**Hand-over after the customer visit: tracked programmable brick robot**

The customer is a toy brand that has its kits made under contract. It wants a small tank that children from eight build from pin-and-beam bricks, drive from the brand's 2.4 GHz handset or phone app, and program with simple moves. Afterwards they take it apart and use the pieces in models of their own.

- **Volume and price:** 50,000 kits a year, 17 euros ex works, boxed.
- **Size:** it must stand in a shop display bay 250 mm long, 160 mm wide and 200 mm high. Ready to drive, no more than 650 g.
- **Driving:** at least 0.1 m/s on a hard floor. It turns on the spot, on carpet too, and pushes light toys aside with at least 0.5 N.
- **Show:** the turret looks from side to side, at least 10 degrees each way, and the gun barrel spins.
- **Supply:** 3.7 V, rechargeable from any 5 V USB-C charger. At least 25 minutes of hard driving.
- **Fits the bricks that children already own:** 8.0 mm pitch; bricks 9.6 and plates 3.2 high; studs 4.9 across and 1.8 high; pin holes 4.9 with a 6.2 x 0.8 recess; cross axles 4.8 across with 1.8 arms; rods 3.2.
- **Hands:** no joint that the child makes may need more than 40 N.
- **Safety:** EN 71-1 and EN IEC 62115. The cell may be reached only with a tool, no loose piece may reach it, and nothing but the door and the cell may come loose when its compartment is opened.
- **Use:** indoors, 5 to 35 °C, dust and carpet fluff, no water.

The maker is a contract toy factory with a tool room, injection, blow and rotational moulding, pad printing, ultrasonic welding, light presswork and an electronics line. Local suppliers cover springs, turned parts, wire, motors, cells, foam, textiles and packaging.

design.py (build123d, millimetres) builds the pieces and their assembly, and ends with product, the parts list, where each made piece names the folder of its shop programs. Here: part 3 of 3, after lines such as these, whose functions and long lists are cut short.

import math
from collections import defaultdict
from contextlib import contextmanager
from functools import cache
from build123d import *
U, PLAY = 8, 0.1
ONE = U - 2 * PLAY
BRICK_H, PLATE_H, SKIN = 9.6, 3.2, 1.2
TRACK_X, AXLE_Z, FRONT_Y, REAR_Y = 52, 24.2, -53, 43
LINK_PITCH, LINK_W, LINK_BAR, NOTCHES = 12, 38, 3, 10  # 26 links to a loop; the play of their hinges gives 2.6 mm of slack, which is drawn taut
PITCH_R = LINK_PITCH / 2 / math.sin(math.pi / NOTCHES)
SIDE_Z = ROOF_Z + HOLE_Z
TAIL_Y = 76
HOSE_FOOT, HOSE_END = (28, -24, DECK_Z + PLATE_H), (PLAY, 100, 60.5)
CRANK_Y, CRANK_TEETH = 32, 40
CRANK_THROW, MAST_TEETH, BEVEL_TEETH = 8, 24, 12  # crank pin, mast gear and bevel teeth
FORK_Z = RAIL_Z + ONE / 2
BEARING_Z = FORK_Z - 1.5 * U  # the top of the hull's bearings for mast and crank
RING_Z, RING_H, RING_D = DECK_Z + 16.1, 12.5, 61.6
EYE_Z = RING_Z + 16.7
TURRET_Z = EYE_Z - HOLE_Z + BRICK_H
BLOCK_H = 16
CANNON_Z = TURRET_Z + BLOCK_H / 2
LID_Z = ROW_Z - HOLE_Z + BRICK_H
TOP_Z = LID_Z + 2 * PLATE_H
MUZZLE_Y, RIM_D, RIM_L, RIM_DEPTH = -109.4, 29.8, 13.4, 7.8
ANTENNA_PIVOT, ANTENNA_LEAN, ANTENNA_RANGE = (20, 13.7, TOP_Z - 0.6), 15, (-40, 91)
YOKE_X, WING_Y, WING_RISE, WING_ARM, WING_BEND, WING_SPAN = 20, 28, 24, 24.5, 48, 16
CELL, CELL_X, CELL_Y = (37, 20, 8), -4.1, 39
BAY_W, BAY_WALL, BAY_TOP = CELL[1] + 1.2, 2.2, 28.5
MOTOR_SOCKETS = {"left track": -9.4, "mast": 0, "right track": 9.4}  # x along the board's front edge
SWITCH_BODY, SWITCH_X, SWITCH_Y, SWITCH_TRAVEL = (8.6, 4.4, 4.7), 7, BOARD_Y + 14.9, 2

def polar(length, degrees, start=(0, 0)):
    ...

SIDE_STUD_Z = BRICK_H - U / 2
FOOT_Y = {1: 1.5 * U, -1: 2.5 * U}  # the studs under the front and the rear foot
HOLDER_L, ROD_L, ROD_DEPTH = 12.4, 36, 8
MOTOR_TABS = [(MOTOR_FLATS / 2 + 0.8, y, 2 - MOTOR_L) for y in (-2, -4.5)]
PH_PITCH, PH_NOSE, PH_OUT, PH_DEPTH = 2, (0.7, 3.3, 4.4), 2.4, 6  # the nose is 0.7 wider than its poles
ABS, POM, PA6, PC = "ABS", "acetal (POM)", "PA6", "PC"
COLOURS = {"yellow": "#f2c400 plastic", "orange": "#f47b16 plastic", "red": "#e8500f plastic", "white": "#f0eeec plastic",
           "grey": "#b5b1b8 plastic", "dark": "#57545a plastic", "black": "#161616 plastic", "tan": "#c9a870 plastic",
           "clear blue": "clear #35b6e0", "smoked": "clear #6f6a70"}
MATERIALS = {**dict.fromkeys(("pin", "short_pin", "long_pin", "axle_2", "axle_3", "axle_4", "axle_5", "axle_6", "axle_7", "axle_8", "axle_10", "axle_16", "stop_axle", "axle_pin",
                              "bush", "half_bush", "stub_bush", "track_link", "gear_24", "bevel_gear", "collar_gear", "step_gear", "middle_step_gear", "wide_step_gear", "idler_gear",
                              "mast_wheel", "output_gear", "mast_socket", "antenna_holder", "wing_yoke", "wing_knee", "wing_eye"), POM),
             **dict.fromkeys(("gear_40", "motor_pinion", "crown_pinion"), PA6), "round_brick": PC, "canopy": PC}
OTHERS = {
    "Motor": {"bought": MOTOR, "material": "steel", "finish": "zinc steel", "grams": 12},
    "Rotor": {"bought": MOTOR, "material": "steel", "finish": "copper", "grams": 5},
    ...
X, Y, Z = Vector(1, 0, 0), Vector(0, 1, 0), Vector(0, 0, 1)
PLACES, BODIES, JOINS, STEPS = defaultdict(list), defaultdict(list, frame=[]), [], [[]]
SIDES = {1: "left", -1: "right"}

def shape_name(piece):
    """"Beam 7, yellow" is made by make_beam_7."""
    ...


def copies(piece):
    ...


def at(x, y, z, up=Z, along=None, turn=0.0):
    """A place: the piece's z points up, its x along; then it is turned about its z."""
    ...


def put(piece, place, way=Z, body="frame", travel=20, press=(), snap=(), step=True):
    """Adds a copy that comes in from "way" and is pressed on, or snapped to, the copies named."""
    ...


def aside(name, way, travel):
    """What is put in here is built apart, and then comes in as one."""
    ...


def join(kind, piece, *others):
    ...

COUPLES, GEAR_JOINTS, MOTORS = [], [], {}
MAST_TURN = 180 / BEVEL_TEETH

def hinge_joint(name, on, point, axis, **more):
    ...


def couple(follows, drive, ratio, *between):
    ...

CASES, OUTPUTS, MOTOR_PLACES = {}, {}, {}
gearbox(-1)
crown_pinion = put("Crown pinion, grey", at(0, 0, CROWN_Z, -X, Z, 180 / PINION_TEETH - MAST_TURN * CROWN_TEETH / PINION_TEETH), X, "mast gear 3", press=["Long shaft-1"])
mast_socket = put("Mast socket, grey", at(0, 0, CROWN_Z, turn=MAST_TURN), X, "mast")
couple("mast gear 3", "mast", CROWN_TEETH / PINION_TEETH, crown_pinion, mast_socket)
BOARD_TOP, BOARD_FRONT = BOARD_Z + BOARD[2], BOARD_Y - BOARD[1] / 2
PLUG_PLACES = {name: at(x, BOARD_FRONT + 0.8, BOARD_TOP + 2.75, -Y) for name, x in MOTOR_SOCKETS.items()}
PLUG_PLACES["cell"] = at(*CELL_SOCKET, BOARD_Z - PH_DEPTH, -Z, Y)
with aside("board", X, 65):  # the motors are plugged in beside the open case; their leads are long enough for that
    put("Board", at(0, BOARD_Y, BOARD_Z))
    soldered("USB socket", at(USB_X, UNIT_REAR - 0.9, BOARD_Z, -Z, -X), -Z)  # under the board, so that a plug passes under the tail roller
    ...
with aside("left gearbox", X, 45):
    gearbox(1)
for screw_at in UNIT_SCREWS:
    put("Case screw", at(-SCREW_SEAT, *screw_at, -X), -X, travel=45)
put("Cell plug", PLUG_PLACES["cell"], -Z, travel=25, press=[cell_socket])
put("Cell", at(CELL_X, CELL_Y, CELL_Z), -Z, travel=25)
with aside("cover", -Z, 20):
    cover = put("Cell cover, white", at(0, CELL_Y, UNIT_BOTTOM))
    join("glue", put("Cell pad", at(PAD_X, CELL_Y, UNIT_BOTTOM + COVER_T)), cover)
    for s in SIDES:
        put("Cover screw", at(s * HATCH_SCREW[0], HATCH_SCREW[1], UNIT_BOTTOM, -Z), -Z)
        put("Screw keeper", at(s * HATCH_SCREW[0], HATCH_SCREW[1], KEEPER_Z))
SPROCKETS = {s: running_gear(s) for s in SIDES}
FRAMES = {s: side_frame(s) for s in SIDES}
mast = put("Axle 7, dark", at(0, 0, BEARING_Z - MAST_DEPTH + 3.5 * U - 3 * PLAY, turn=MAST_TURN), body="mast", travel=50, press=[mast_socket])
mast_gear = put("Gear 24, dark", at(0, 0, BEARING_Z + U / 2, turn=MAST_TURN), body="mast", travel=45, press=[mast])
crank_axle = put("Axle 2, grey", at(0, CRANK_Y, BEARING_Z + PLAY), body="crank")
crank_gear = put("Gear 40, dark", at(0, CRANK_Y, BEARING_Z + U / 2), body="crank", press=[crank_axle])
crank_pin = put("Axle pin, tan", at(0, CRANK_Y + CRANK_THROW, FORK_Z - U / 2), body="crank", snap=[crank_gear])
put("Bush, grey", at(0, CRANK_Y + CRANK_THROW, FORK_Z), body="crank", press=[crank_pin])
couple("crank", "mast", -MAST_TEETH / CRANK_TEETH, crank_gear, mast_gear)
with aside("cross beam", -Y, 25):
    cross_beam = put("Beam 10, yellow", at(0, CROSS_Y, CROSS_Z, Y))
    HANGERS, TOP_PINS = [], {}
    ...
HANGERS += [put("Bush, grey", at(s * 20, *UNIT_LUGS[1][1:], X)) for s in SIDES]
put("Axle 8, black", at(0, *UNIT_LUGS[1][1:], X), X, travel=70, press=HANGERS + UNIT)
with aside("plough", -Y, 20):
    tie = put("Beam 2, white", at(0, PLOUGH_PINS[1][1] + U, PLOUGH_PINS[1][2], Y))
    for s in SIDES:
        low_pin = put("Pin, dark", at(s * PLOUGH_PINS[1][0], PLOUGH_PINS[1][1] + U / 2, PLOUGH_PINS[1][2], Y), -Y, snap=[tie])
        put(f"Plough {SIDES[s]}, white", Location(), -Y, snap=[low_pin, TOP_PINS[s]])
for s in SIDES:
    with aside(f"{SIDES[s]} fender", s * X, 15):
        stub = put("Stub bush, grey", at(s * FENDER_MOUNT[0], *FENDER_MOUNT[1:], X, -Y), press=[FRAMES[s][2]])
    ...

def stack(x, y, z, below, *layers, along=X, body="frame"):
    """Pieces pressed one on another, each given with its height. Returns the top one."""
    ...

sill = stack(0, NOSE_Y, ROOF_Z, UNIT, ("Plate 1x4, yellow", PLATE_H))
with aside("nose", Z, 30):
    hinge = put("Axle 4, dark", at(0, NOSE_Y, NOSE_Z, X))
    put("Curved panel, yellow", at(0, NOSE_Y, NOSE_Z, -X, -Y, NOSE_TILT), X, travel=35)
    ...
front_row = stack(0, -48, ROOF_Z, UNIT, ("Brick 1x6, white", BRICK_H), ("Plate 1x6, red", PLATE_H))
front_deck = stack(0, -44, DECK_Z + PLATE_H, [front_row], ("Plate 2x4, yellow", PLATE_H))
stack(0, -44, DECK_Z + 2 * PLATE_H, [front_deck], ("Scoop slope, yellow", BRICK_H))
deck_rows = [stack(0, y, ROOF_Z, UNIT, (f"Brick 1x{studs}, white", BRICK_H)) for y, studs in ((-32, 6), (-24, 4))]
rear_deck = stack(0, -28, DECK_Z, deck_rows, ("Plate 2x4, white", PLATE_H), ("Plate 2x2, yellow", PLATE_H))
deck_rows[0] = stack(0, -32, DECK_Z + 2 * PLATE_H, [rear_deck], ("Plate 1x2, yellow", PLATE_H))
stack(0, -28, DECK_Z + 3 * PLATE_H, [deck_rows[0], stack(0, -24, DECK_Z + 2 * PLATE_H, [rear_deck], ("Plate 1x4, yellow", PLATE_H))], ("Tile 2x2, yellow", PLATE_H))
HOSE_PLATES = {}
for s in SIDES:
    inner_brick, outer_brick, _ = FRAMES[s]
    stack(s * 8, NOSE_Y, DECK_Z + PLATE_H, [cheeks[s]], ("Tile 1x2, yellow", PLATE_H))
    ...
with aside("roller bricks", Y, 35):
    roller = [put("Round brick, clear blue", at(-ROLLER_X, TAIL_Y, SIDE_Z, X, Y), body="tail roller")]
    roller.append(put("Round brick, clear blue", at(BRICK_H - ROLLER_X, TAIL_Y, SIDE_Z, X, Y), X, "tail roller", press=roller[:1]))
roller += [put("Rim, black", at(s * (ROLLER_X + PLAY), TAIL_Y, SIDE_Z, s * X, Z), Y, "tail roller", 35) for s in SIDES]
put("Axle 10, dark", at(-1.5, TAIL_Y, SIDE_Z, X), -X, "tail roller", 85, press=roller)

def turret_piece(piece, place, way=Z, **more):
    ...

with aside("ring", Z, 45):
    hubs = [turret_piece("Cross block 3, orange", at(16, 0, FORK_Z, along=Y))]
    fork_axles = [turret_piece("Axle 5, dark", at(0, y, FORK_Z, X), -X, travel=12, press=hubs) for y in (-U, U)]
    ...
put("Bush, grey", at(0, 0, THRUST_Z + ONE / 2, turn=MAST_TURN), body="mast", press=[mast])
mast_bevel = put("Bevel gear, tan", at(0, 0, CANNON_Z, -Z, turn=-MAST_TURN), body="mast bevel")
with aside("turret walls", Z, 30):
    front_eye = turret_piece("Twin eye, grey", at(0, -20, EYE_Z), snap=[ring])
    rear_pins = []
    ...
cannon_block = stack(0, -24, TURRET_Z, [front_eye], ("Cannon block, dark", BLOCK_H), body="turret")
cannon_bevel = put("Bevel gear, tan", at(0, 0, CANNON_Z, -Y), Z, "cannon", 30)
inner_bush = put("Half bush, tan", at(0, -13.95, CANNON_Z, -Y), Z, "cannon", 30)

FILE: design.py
rear_bush = put("Bush, tan", at(0, 12, CANNON_Z, -Y), Z, "cannon", 30)
cannon = put("Axle 16, grey", at(0, MUZZLE_Y + 8 * U - 0.2, CANNON_Z, -Y), -Y, "cannon", 65, press=[cannon_bevel, inner_bush, rear_bush])
couple("cannon", "mast bevel", -1, cannon_bevel, mast_bevel)
for piece, y, up in (("Knob wheel, orange", -44, -Y), ("Knob wheel, orange", -52, -Y), ("Rim, dark", -72, Y), ("Round brick, clear blue", -72.1, -Y),
                     ("Round brick, clear blue", -72.1 - BRICK_H, -Y), ("Rim, dark", MUZZLE_Y, Y), ("Bush, grey", MUZZLE_Y + ONE / 2 - PLAY, -Y)):
    put(piece, at(0, y, CANNON_Z, up), -Y, "cannon", y - MUZZLE_Y + 16, press=[cannon])

# Turret face and roof
FACE_Z = TURRET_Z + BLOCK_H
with aside("front wall", Z, 25):
    cheeks = [turret_piece("Brick 1x1, orange", at(s * 12, -20, FACE_Z - BRICK_H)) for s in SIDES]
    front_wall = stack(0, -20, FACE_Z, [cannon_block, *cheeks], ("Brick 1x4, orange", BRICK_H), body="turret")
front_wall = stack(0, -20, FACE_Z + BRICK_H, [front_wall], ("Plate 1x4, orange", PLATE_H), ("Plate 1x2, yellow", PLATE_H), body="turret")
brow = stack(0, -28, FACE_Z, [cannon_block], ("Side stud brick 4, yellow", BRICK_H), body="turret")
stack(0, -28, FACE_Z + BRICK_H, [brow], ("Plate 1x2, yellow", PLATE_H), ("Wedge slope, yellow", BRICK_H), body="turret")
for s in SIDES:
    stack(s * 12, -28, FACE_Z + BRICK_H, [brow], ("Round top 1, white", BRICK_H), body="turret")
turret_piece("Tile 2x4, yellow", at(0, -28 - ONE / 2, FACE_Z + SIDE_STUD_Z + U / 2, -Y), -Y, travel=5, press=[brow])
lid = stack(0, 0, LID_Z, [front_wall, *rear_tops], ("Plate 4x6, white", PLATE_H), along=Y, body="turret")
turret_piece("Brick 2x2, yellow", at(0, 0, LID_Z - BRICK_H), press=[lid], step=False)
STEPS[-1][-1:] = [{"group": "lid", "steps": [{"put": ["Brick 2x2, yellow-1"]}, STEPS[-1][-1]]}, {"put": ["@lid"], "from": [0, 0, 1], "travel": 20}]
front_roof, rear_roof = [stack(0, y, LID_Z + PLATE_H, [lid], ("Plate 2x6, white", PLATE_H), body="turret") for y in (-16, 0)]
stack(0, -16, TOP_Z, [front_roof], ("Scoop slope, yellow", BRICK_H), body="turret")
for s in SIDES:
    stack(s * 12, -16, TOP_Z, [front_roof], ("Wedge slope, yellow", BRICK_H), along=s * Y, body="turret")
    stack(s * 20, -16, TOP_Z, [front_roof], ("Grille slope, orange", BRICK_H), body="turret")
    stack(s * 20, 0, TOP_Z, [rear_roof], ("Eye plate, yellow", BRICK_H), body="turret")

# Antennas and wings
yoke = turret_piece("Wing yoke, orange", at(0, WING_Y, EYE_Z, -Y), Y, snap=rear_pins[1::2])
PIVOTS = {}
for s in SIDES:
    antenna = f"{SIDES[s]} antenna"
    pivot = at(s * ANTENNA_PIVOT[0], *ANTENNA_PIVOT[1:]) * Rot(0, s * ANTENNA_LEAN, 0)
    rise = (pivot * Pos(0, 0, 1)).position - pivot.position
    with aside(antenna, Z, 10):
        holder = put("Antenna holder, dark", pivot, body=antenna)
        feet = [turret_piece(f"{end} foot {SIDES[s]}, grey", at(s * 12, FOOT_Y[way], LID_Z + PLATE_H), -way * Y, press=[lid])
                for end, way in (("Front", 1), ("Rear", -1))]
    PIVOTS[s] = [holder, feet[0]]
    rod = put("Antenna rod, dark", pivot * Pos(0, 0, HOLDER_L - ROD_DEPTH), rise, antenna, press=[holder])
    put("Collar gear, dark", pivot * Pos(0, 0, HOLDER_L + U / 2), rise, antenna, 35, press=[rod])
    lower, upper = [Vector(s * math.sin(a), 0, math.cos(a)) for a in map(math.radians, (WING_RISE, WING_RISE - WING_BEND))]
    knee_at = Vector(s * YOKE_X, WING_Y, EYE_Z) + lower * WING_ARM
    eye_at = knee_at + upper * WING_SPAN
    knee = turret_piece("Wing knee, grey", at(*knee_at, -s * Y, lower), lower, travel=5, press=[yoke])
    eye = turret_piece("Wing eye, orange", at(*eye_at, Y, -upper), upper, travel=5, press=[knee])
    pins = [turret_piece("Pin, red", at(*(centre + Y * U / 2), Y), Y, snap=[holder]) for centre, holder in ((knee_at, knee), (eye_at, eye))]
    turret_piece("Wing, orange", at(*((knee_at + eye_at) / 2 + Y * U), Y, upper), Y, snap=pins)
stack(0, 4, TOP_Z, [rear_roof, *[foot for _, foot in PIVOTS.values()]], ("Canopy, smoked", BRICK_H), body="turret")

# Hoses
with aside("hoses", Z, 30):
    coupling = put("Axle 2, grey", at(0, *HOSE_END[1:], X))
    for s in SIDES:
        put(f"Hose {SIDES[s]}", Location(), s * X, travel=10, press=[coupling, HOSE_PLATES[s]])


def track_hinges():
    """(y, z) of every hinge of a loop, in the order top, rear, bottom, front."""
    run = round((REAR_Y - FRONT_Y) / LINK_PITCH)
    top = [(FRONT_Y + k * LINK_PITCH, AXLE_Z + PITCH_R) for k in range(run)]
    top += [polar(PITCH_R, 90 - 360 * k / NOTCHES, (REAR_Y, AXLE_Z)) for k in range(NOTCHES // 2)]
    return top + [(FRONT_Y + REAR_Y - y, 2 * AXLE_Z - z) for y, z in top]


LINKS = {}
for s in SIDES:
    hinges = [Vector(s * TRACK_X, y, z) for y, z in track_hinges()]
    LINKS[s] = []
    for clips, bar in zip(hinges, hinges[1:] + hinges[:1]):
        inward = X.cross(clips - bar).normalized()
        LINKS[s].append(put("Track link, black", at(*bar, inward, X), -inward, travel=4.6, snap=LINKS[s][-1:]))
    join("snap", LINKS[s][0], LINKS[s][-1])
    COUPLES += [{"follows": f"{SIDES[s]} idler", "drive": f"{SIDES[s]} track", "between": SPROCKETS[s][::-1], "belt": link} for link in LINKS[s]]


def lead(plug, pole, poles, *way):
    """A wire from one pole of a plug, through (point, heading) pairs."""
    place = PLUG_PLACES[plug]
    start = (place * Pos((pole - (poles - 1) / 2) * PH_PITCH, 0, PH_OUT)).position, place.z_axis.direction
    colour = ("red", "black", "white")[pole]
    return {"d": 0.9, "finish": f"{colour} rubber", "through": [["frame", list(point), list(heading)] for point, heading in (start, *way)]}


def leads():
    """Two wires to each motor's tabs and three to the cell. Each lies in a loop, so that it is plugged in with its parts outside the case."""
    for pole, tab in enumerate(MOTOR_TABS):
        tabs = {name: (place * Pos(tab)).position for name, place in MOTOR_PLACES.items()}
        shift = (pole - 0.5) * PH_PITCH
        for name, s, drop_y, inward in (("left track", -1, -29.5, Y), ("right track", 1, -27.5 + 1.3 * pole, -Y)):
            out, back, tab_z = MOTOR_SOCKETS[name] + shift, s * 1.4 - 0.6 * shift, tabs[name].Z
            turn_y = -47 - abs(out - back) / 2
            yield lead(name, pole, 2, ((out, 0, 47), -Y), ((out, -14, 41.5), -Y), ((out, -47, 45), -Y), (((out + back) / 2, turn_y, 45), -s * X),
                       ((back, -47, 45), Y), ((back, drop_y - 5, 43), Y), ((back, drop_y, tab_z + 4.5), -Z), ((s * 6.8, drop_y - inward.Y, tab_z), s * X), (tabs[name], inward))
        yield lead("mast", pole, 2, ((shift, 13, 43), -Y), ((shift, 7.6, 37), -Z), ((shift - 4, 4 + shift, 31), -X), ((-9, 2.5 + shift, 26), -Z),
                   ((-4, shift - 2, 21), X), ((5.5, shift - 2, 22), X), ((10.5, 3, tabs["mast"].Z), Y), (tabs["mast"], Y))
    for pole in range(3):
        z = BAY_TOP - 4.5 + pole
        yield lead("cell", pole, 3, ((15.9, 45, z), Y), ((18.9, 48, z - 0.4), X), ((21.9, 45, z - 0.8), -Y), ((21.9, 35.7, z - 1), -Y), ((18.9, 32.7, z - 1), -X),
                   ((CELL_X + CELL[0] / 2, 32.7, z - 1), -X))


if __name__ == "__main__":
    assembly = Compound(children=[
        *copies("Housing right, white"),  # Housing right, white
        *copies("Cover insert"),  # Cover insert
        *copies("Last shaft"),  # Last shaft
        *copies("Gear shaft"),  # Gear shaft
        *copies("Output gear, grey"),  # Output gear, grey
        *copies("Idler gear, white"),  # Idler gear, white
        *copies("Wide step gear, white"),  # Wide step gear, white
        *copies("Mast wheel, white"),  # Mast wheel, white
        *copies("Long shaft"),  # Long shaft
        *copies("Middle step gear, white"),  # Middle step gear, white
        *copies("Step gear, white"),  # Step gear, white
        *copies("Gear plate right, white"),  # Gear plate right, white
        *copies("Motor"),  # Motor
        *copies("Rotor"),  # Rotor
        *copies("Motor pinion, white"),  # Motor pinion, white
        *copies("Crown pinion, grey"),  # Crown pinion, grey
        *copies("Mast socket, grey"),  # Mast socket, grey
        *copies("Board"),  # Board
        *copies("USB socket"),  # USB socket
        *copies("Switch"),  # Switch
        *copies("Switch knob"),  # Switch knob
        *copies("Cell socket"),  # Cell socket
        *copies("Motor socket"),  # Motor socket
        *copies("Plug"),  # Plug
        *copies("Housing left, white"),  # Housing left, white
        *copies("Gear plate left, white"),  # Gear plate left, white
        *copies("Case screw"),  # Case screw
        *copies("Cell plug"),  # Cell plug
        *copies("Cell"),  # Cell
        *copies("Cell cover, white"),  # Cell cover, white
        *copies("Cell pad"),  # Cell pad
        *copies("Cover screw"),  # Cover screw
        *copies("Screw keeper"),  # Screw keeper
        *copies("Pin, black"),  # Pin, black
        *copies("Beam 11, red"),  # Beam 11, red
        *copies("Short pin, tan"),  # Short pin, tan
        *copies("Thin beam 7, red"),  # Thin beam 7, red
        *copies("Axle 5, tan"),  # Axle 5, tan
        *copies("Half bush, grey"),  # Half bush, grey
        *copies("Sprocket, red"),  # Sprocket, red
        *copies("Bush, grey"),  # Bush, grey
        *copies("Stop axle, tan"),  # Stop axle, tan
        *copies("Holed brick 6, white"),  # Holed brick 6, white
        *copies("Holed brick 12, orange"),  # Holed brick 12, orange
        *copies("Pin, tan"),  # Pin, tan
        *copies("Beam 7, orange"),  # Beam 7, orange
        *copies("Short pin, black"),  # Short pin, black
        *copies("Thin beam 5, yellow"),  # Thin beam 5, yellow
        *copies("Cross block 5, grey"),  # Cross block 5, grey
        *copies("Beam 7, yellow"),  # Beam 7, yellow
        *copies("Axle 4, grey"),  # Axle 4, grey
        *copies("Axle 3, black"),  # Axle 3, black
        *copies("Axle 2, grey"),  # Axle 2, grey
        *copies("Axle 6, dark"),  # Axle 6, dark
        *copies("Axle 7, dark"),  # Axle 7, dark
        *copies("Gear 24, dark"),  # Gear 24, dark
        *copies("Gear 40, dark"),  # Gear 40, dark
        *copies("Axle pin, tan"),  # Axle pin, tan
        *copies("Beam 10, yellow"),  # Beam 10, yellow
        *copies("Cross block 2, grey"),  # Cross block 2, grey
        *copies("Pin, dark"),  # Pin, dark
        *copies("Axle 8, black"),  # Axle 8, black
        *copies("Beam 2, white"),  # Beam 2, white
        *copies("Plough left, white"),  # Plough left, white
        *copies("Plough right, white"),  # Plough right, white
        *copies("Stub bush, grey"),  # Stub bush, grey
        *copies("Fender left, yellow"),  # Fender left, yellow
        *copies("Fender right, yellow"),  # Fender right, yellow
        *copies("Plate 1x4, yellow"),  # Plate 1x4, yellow
        *copies("Axle 4, dark"),  # Axle 4, dark
        *copies("Curved panel, yellow"),  # Curved panel, yellow
        *copies("Axle brick, yellow"),  # Axle brick, yellow
        *copies("Brick 1x6, white"),  # Brick 1x6, white
        *copies("Brick 1x4, white"),  # Brick 1x4, white
        *copies("Plate 1x6, red"),  # Plate 1x6, red
        *copies("Plate 2x4, yellow"),  # Plate 2x4, yellow
        *copies("Scoop slope, yellow"),  # Scoop slope, yellow
        *copies("Plate 2x4, white"),  # Plate 2x4, white
        *copies("Plate 2x2, yellow"),  # Plate 2x2, yellow
        *copies("Plate 1x2, yellow"),  # Plate 1x2, yellow
        *copies("Tile 2x2, yellow"),  # Tile 2x2, yellow
        *copies("Tile 1x2, yellow"),  # Tile 1x2, yellow
        *copies("Arch slope, yellow"),  # Arch slope, yellow
        *copies("Side stud brick 1, yellow"),  # Side stud brick 1, yellow
        *copies("Brick 1x3, yellow"),  # Brick 1x3, yellow
        *copies("Tile 1x4, yellow"),  # Tile 1x4, yellow
        *copies("Round top 4, white"),  # Round top 4, white
        *copies("Curved slope, yellow"),  # Curved slope, yellow
        *copies("Curved slope, orange"),  # Curved slope, orange
        *copies("Hose plate, orange"),  # Hose plate, orange
        *copies("Post, grey"),  # Post, grey
        *copies("Post knob, grey"),  # Post knob, grey
        *copies("Round brick, clear blue"),  # Round brick, clear blue
        *copies("Rim, black"),  # Rim, black
        *copies("Axle 10, dark"),  # Axle 10, dark
        *copies("Cross block 3, orange"),  # Cross block 3, orange
        *copies("Axle 5, dark"),  # Axle 5, dark
        *copies("Beam 8, yellow"),  # Beam 8, yellow
        *copies("Turret ring, white"),  # Turret ring, white
        *copies("Bevel gear, tan"),  # Bevel gear, tan
        *copies("Twin eye, grey"),  # Twin eye, grey
        *copies("Long pin, black"),  # Long pin, black
        *copies("Sleeve, orange"),  # Sleeve, orange
        *copies("Joiner, grey"),  # Joiner, grey
        *copies("Long pin, tan"),  # Long pin, tan
        *copies("Cannon block, red"),  # Cannon block, red
        *copies("Plate 1x4, red"),  # Plate 1x4, red
        *copies("Plate 1x2, red"),  # Plate 1x2, red
        *copies("Brick 1x1, red"),  # Brick 1x1, red
        *copies("Eye socket, orange"),  # Eye socket, orange
        *copies("Cannon block, dark"),  # Cannon block, dark
        *copies("Half bush, tan"),  # Half bush, tan
        *copies("Bush, tan"),  # Bush, tan
        *copies("Axle 16, grey"),  # Axle 16, grey
        *copies("Knob wheel, orange"),  # Knob wheel, orange
        *copies("Rim, dark"),  # Rim, dark
        *copies("Brick 1x1, orange"),  # Brick 1x1, orange
        *copies("Brick 1x4, orange"),  # Brick 1x4, orange
        *copies("Plate 1x4, orange"),  # Plate 1x4, orange
        *copies("Side stud brick 4, yellow"),  # Side stud brick 4, yellow
        *copies("Wedge slope, yellow"),  # Wedge slope, yellow
        *copies("Round top 1, white"),  # Round top 1, white
        *copies("Tile 2x4, yellow"),  # Tile 2x4, yellow
        *copies("Plate 4x6, white"),  # Plate 4x6, white
        *copies("Brick 2x2, yellow"),  # Brick 2x2, yellow
        *copies("Plate 2x6, white"),  # Plate 2x6, white
        *copies("Grille slope, orange"),  # Grille slope, orange
        *copies("Eye plate, yellow"),  # Eye plate, yellow
        *copies("Wing yoke, orange"),  # Wing yoke, orange
        *copies("Antenna holder, dark"),  # Antenna holder, dark
        *copies("Front foot left, grey"),  # Front foot left, grey
        *copies("Rear foot left, grey"),  # Rear foot left, grey
        *copies("Antenna rod, dark"),  # Antenna rod, dark
        *copies("Collar gear, dark"),  # Collar gear, dark
        *copies("Wing knee, grey"),  # Wing knee, grey
        *copies("Wing eye, orange"),  # Wing eye, orange
        *copies("Pin, red"),  # Pin, red
        *copies("Wing, orange"),  # Wing, orange
        *copies("Front foot right, grey"),  # Front foot right, grey
        *copies("Rear foot right, grey"),  # Rear foot right, grey
        *copies("Canopy, smoked"),  # Canopy, smoked
        *copies("Hose left"),  # Hose left
        *copies("Hose right"),  # Hose right
        *copies("Track link, black"),  # Track link, black
    ])

    product = {
        "name": "Tracked programmable brick robot",
        "yearly": 50000,
        "pieces": {piece: OTHERS.get(piece) or {"folder": shape_name(piece), "material": MATERIALS.get(shape_name(piece), ABS), "finish": COLOURS[piece.split(", ")[1]]}
                   for piece in PLACES},
        "bodies": BODIES,
        "joins": JOINS,

        "joints": [
            *[hinge_joint(f"{SIDES[s]} {name}", "frame", (s * TRACK_X, y, AXLE_Z), X) for s in SIDES for name, y in (("track", FRONT_Y), ("idler", REAR_Y))],
            hinge_joint("mast", "frame", (0, 0, BEARING_Z), Z),
            hinge_joint("crank", "frame", (0, CRANK_Y, BEARING_Z), Z),
            hinge_joint("turret", "frame", (0, 0, RING_Z), Z),
            hinge_joint("mast bevel", "turret", (0, 0, CANNON_Z - U), Z),
            hinge_joint("cannon", "turret", (0, -24, CANNON_Z), Y),
            hinge_joint("tail roller", "frame", (0, TAIL_Y, SIDE_Z), X),
            *[hinge_joint(f"{SIDES[s]} antenna", "turret", (s * ANTENNA_PIVOT[0], *ANTENNA_PIVOT[1:]), s * Y, range=ANTENNA_RANGE, holds_by=PIVOTS[s]) for s in SIDES],
            {"name": "switch", "type": "slide", "on": "frame", "moves": "switch", "at": [SWITCH_X, SWITCH_Y, BOARD_TOP + SWITCH_BODY[2] / 2], "axis": [1, 0, 0],
             "range": [0, SWITCH_TRAVEL], "holds_by": [knob, switch]},
            *GEAR_JOINTS,
        ],
        "loops": [{"between": ["turret", "crank"], "type": "slot", "at": [0, CRANK_Y + CRANK_THROW, FORK_Z], "axis": [0, 0, 1], "along": [0, 1, 0]},
                  {"between": ["mast bevel", "mast"], "at": [*polar(2, MAST_TURN), CANNON_Z - U], "axis": [0, 0, 1]}],
        "couples": COUPLES,
        "rolls": {"along": [0, -1, 0], "wheels": [[f"{SIDES[s]} track", SPROCKETS[s][0]] for s in SIDES]},
        # 3.9 mN m per A above the idle 0.1 A, at 60 % through 92 : 1 to a track and 104 : 1 to the mast.
        # At the current limit a track's last teeth bend with 25 MPa, and acetal yields at 65.
        "drives": [{"joint": name, "by": MOTORS[name], "rated": rated, "peak": peak, "speed": speed}
                   for name, rated, peak, speed in (("left track", 0.05, 0.1, 450), ("right track", 0.05, 0.1, 450), ("mast", 0.03, 0.06, 400))],
        # Rails: VBUS, 5 V 0.3 A from the USB socket to the charger; VBAT, 3.7 V 1.55 A from the cell through its plug and a resettable fuse;
        # VM, the same behind the power switch's transistor; +3V0, 20 mA from a regulator on VM, for the radio controller.
        # The cell's thermistor reaches the charger by the plug's third wire, and stops the charge outside 0 to 45 C; VBUS holds the bridges asleep.
        # Motors: left track on bridge U2 A and right track on U3 A, 0.56 A at most; mast on U2 B, 0.38 A; each by its own plug and two 26 AWG wires.
        # There is no brake, encoder or stop button: the power switch cuts the drives. The controller's firmware is no part of this design.
        "cables": list(leads()),
        "spec": {"grams": 550, "volts": 3.7},
        "order": STEPS[0],
        "show": [{"move": {"switch": SWITCH_TRAVEL}, "seconds": 0.3}, {"move": {"roll": 240}, "seconds": 2},
                 {"move": {"mast": 1200}, "seconds": 3, "steady": True}, {"move": {"roll": 0}, "seconds": 1.7}],
    }
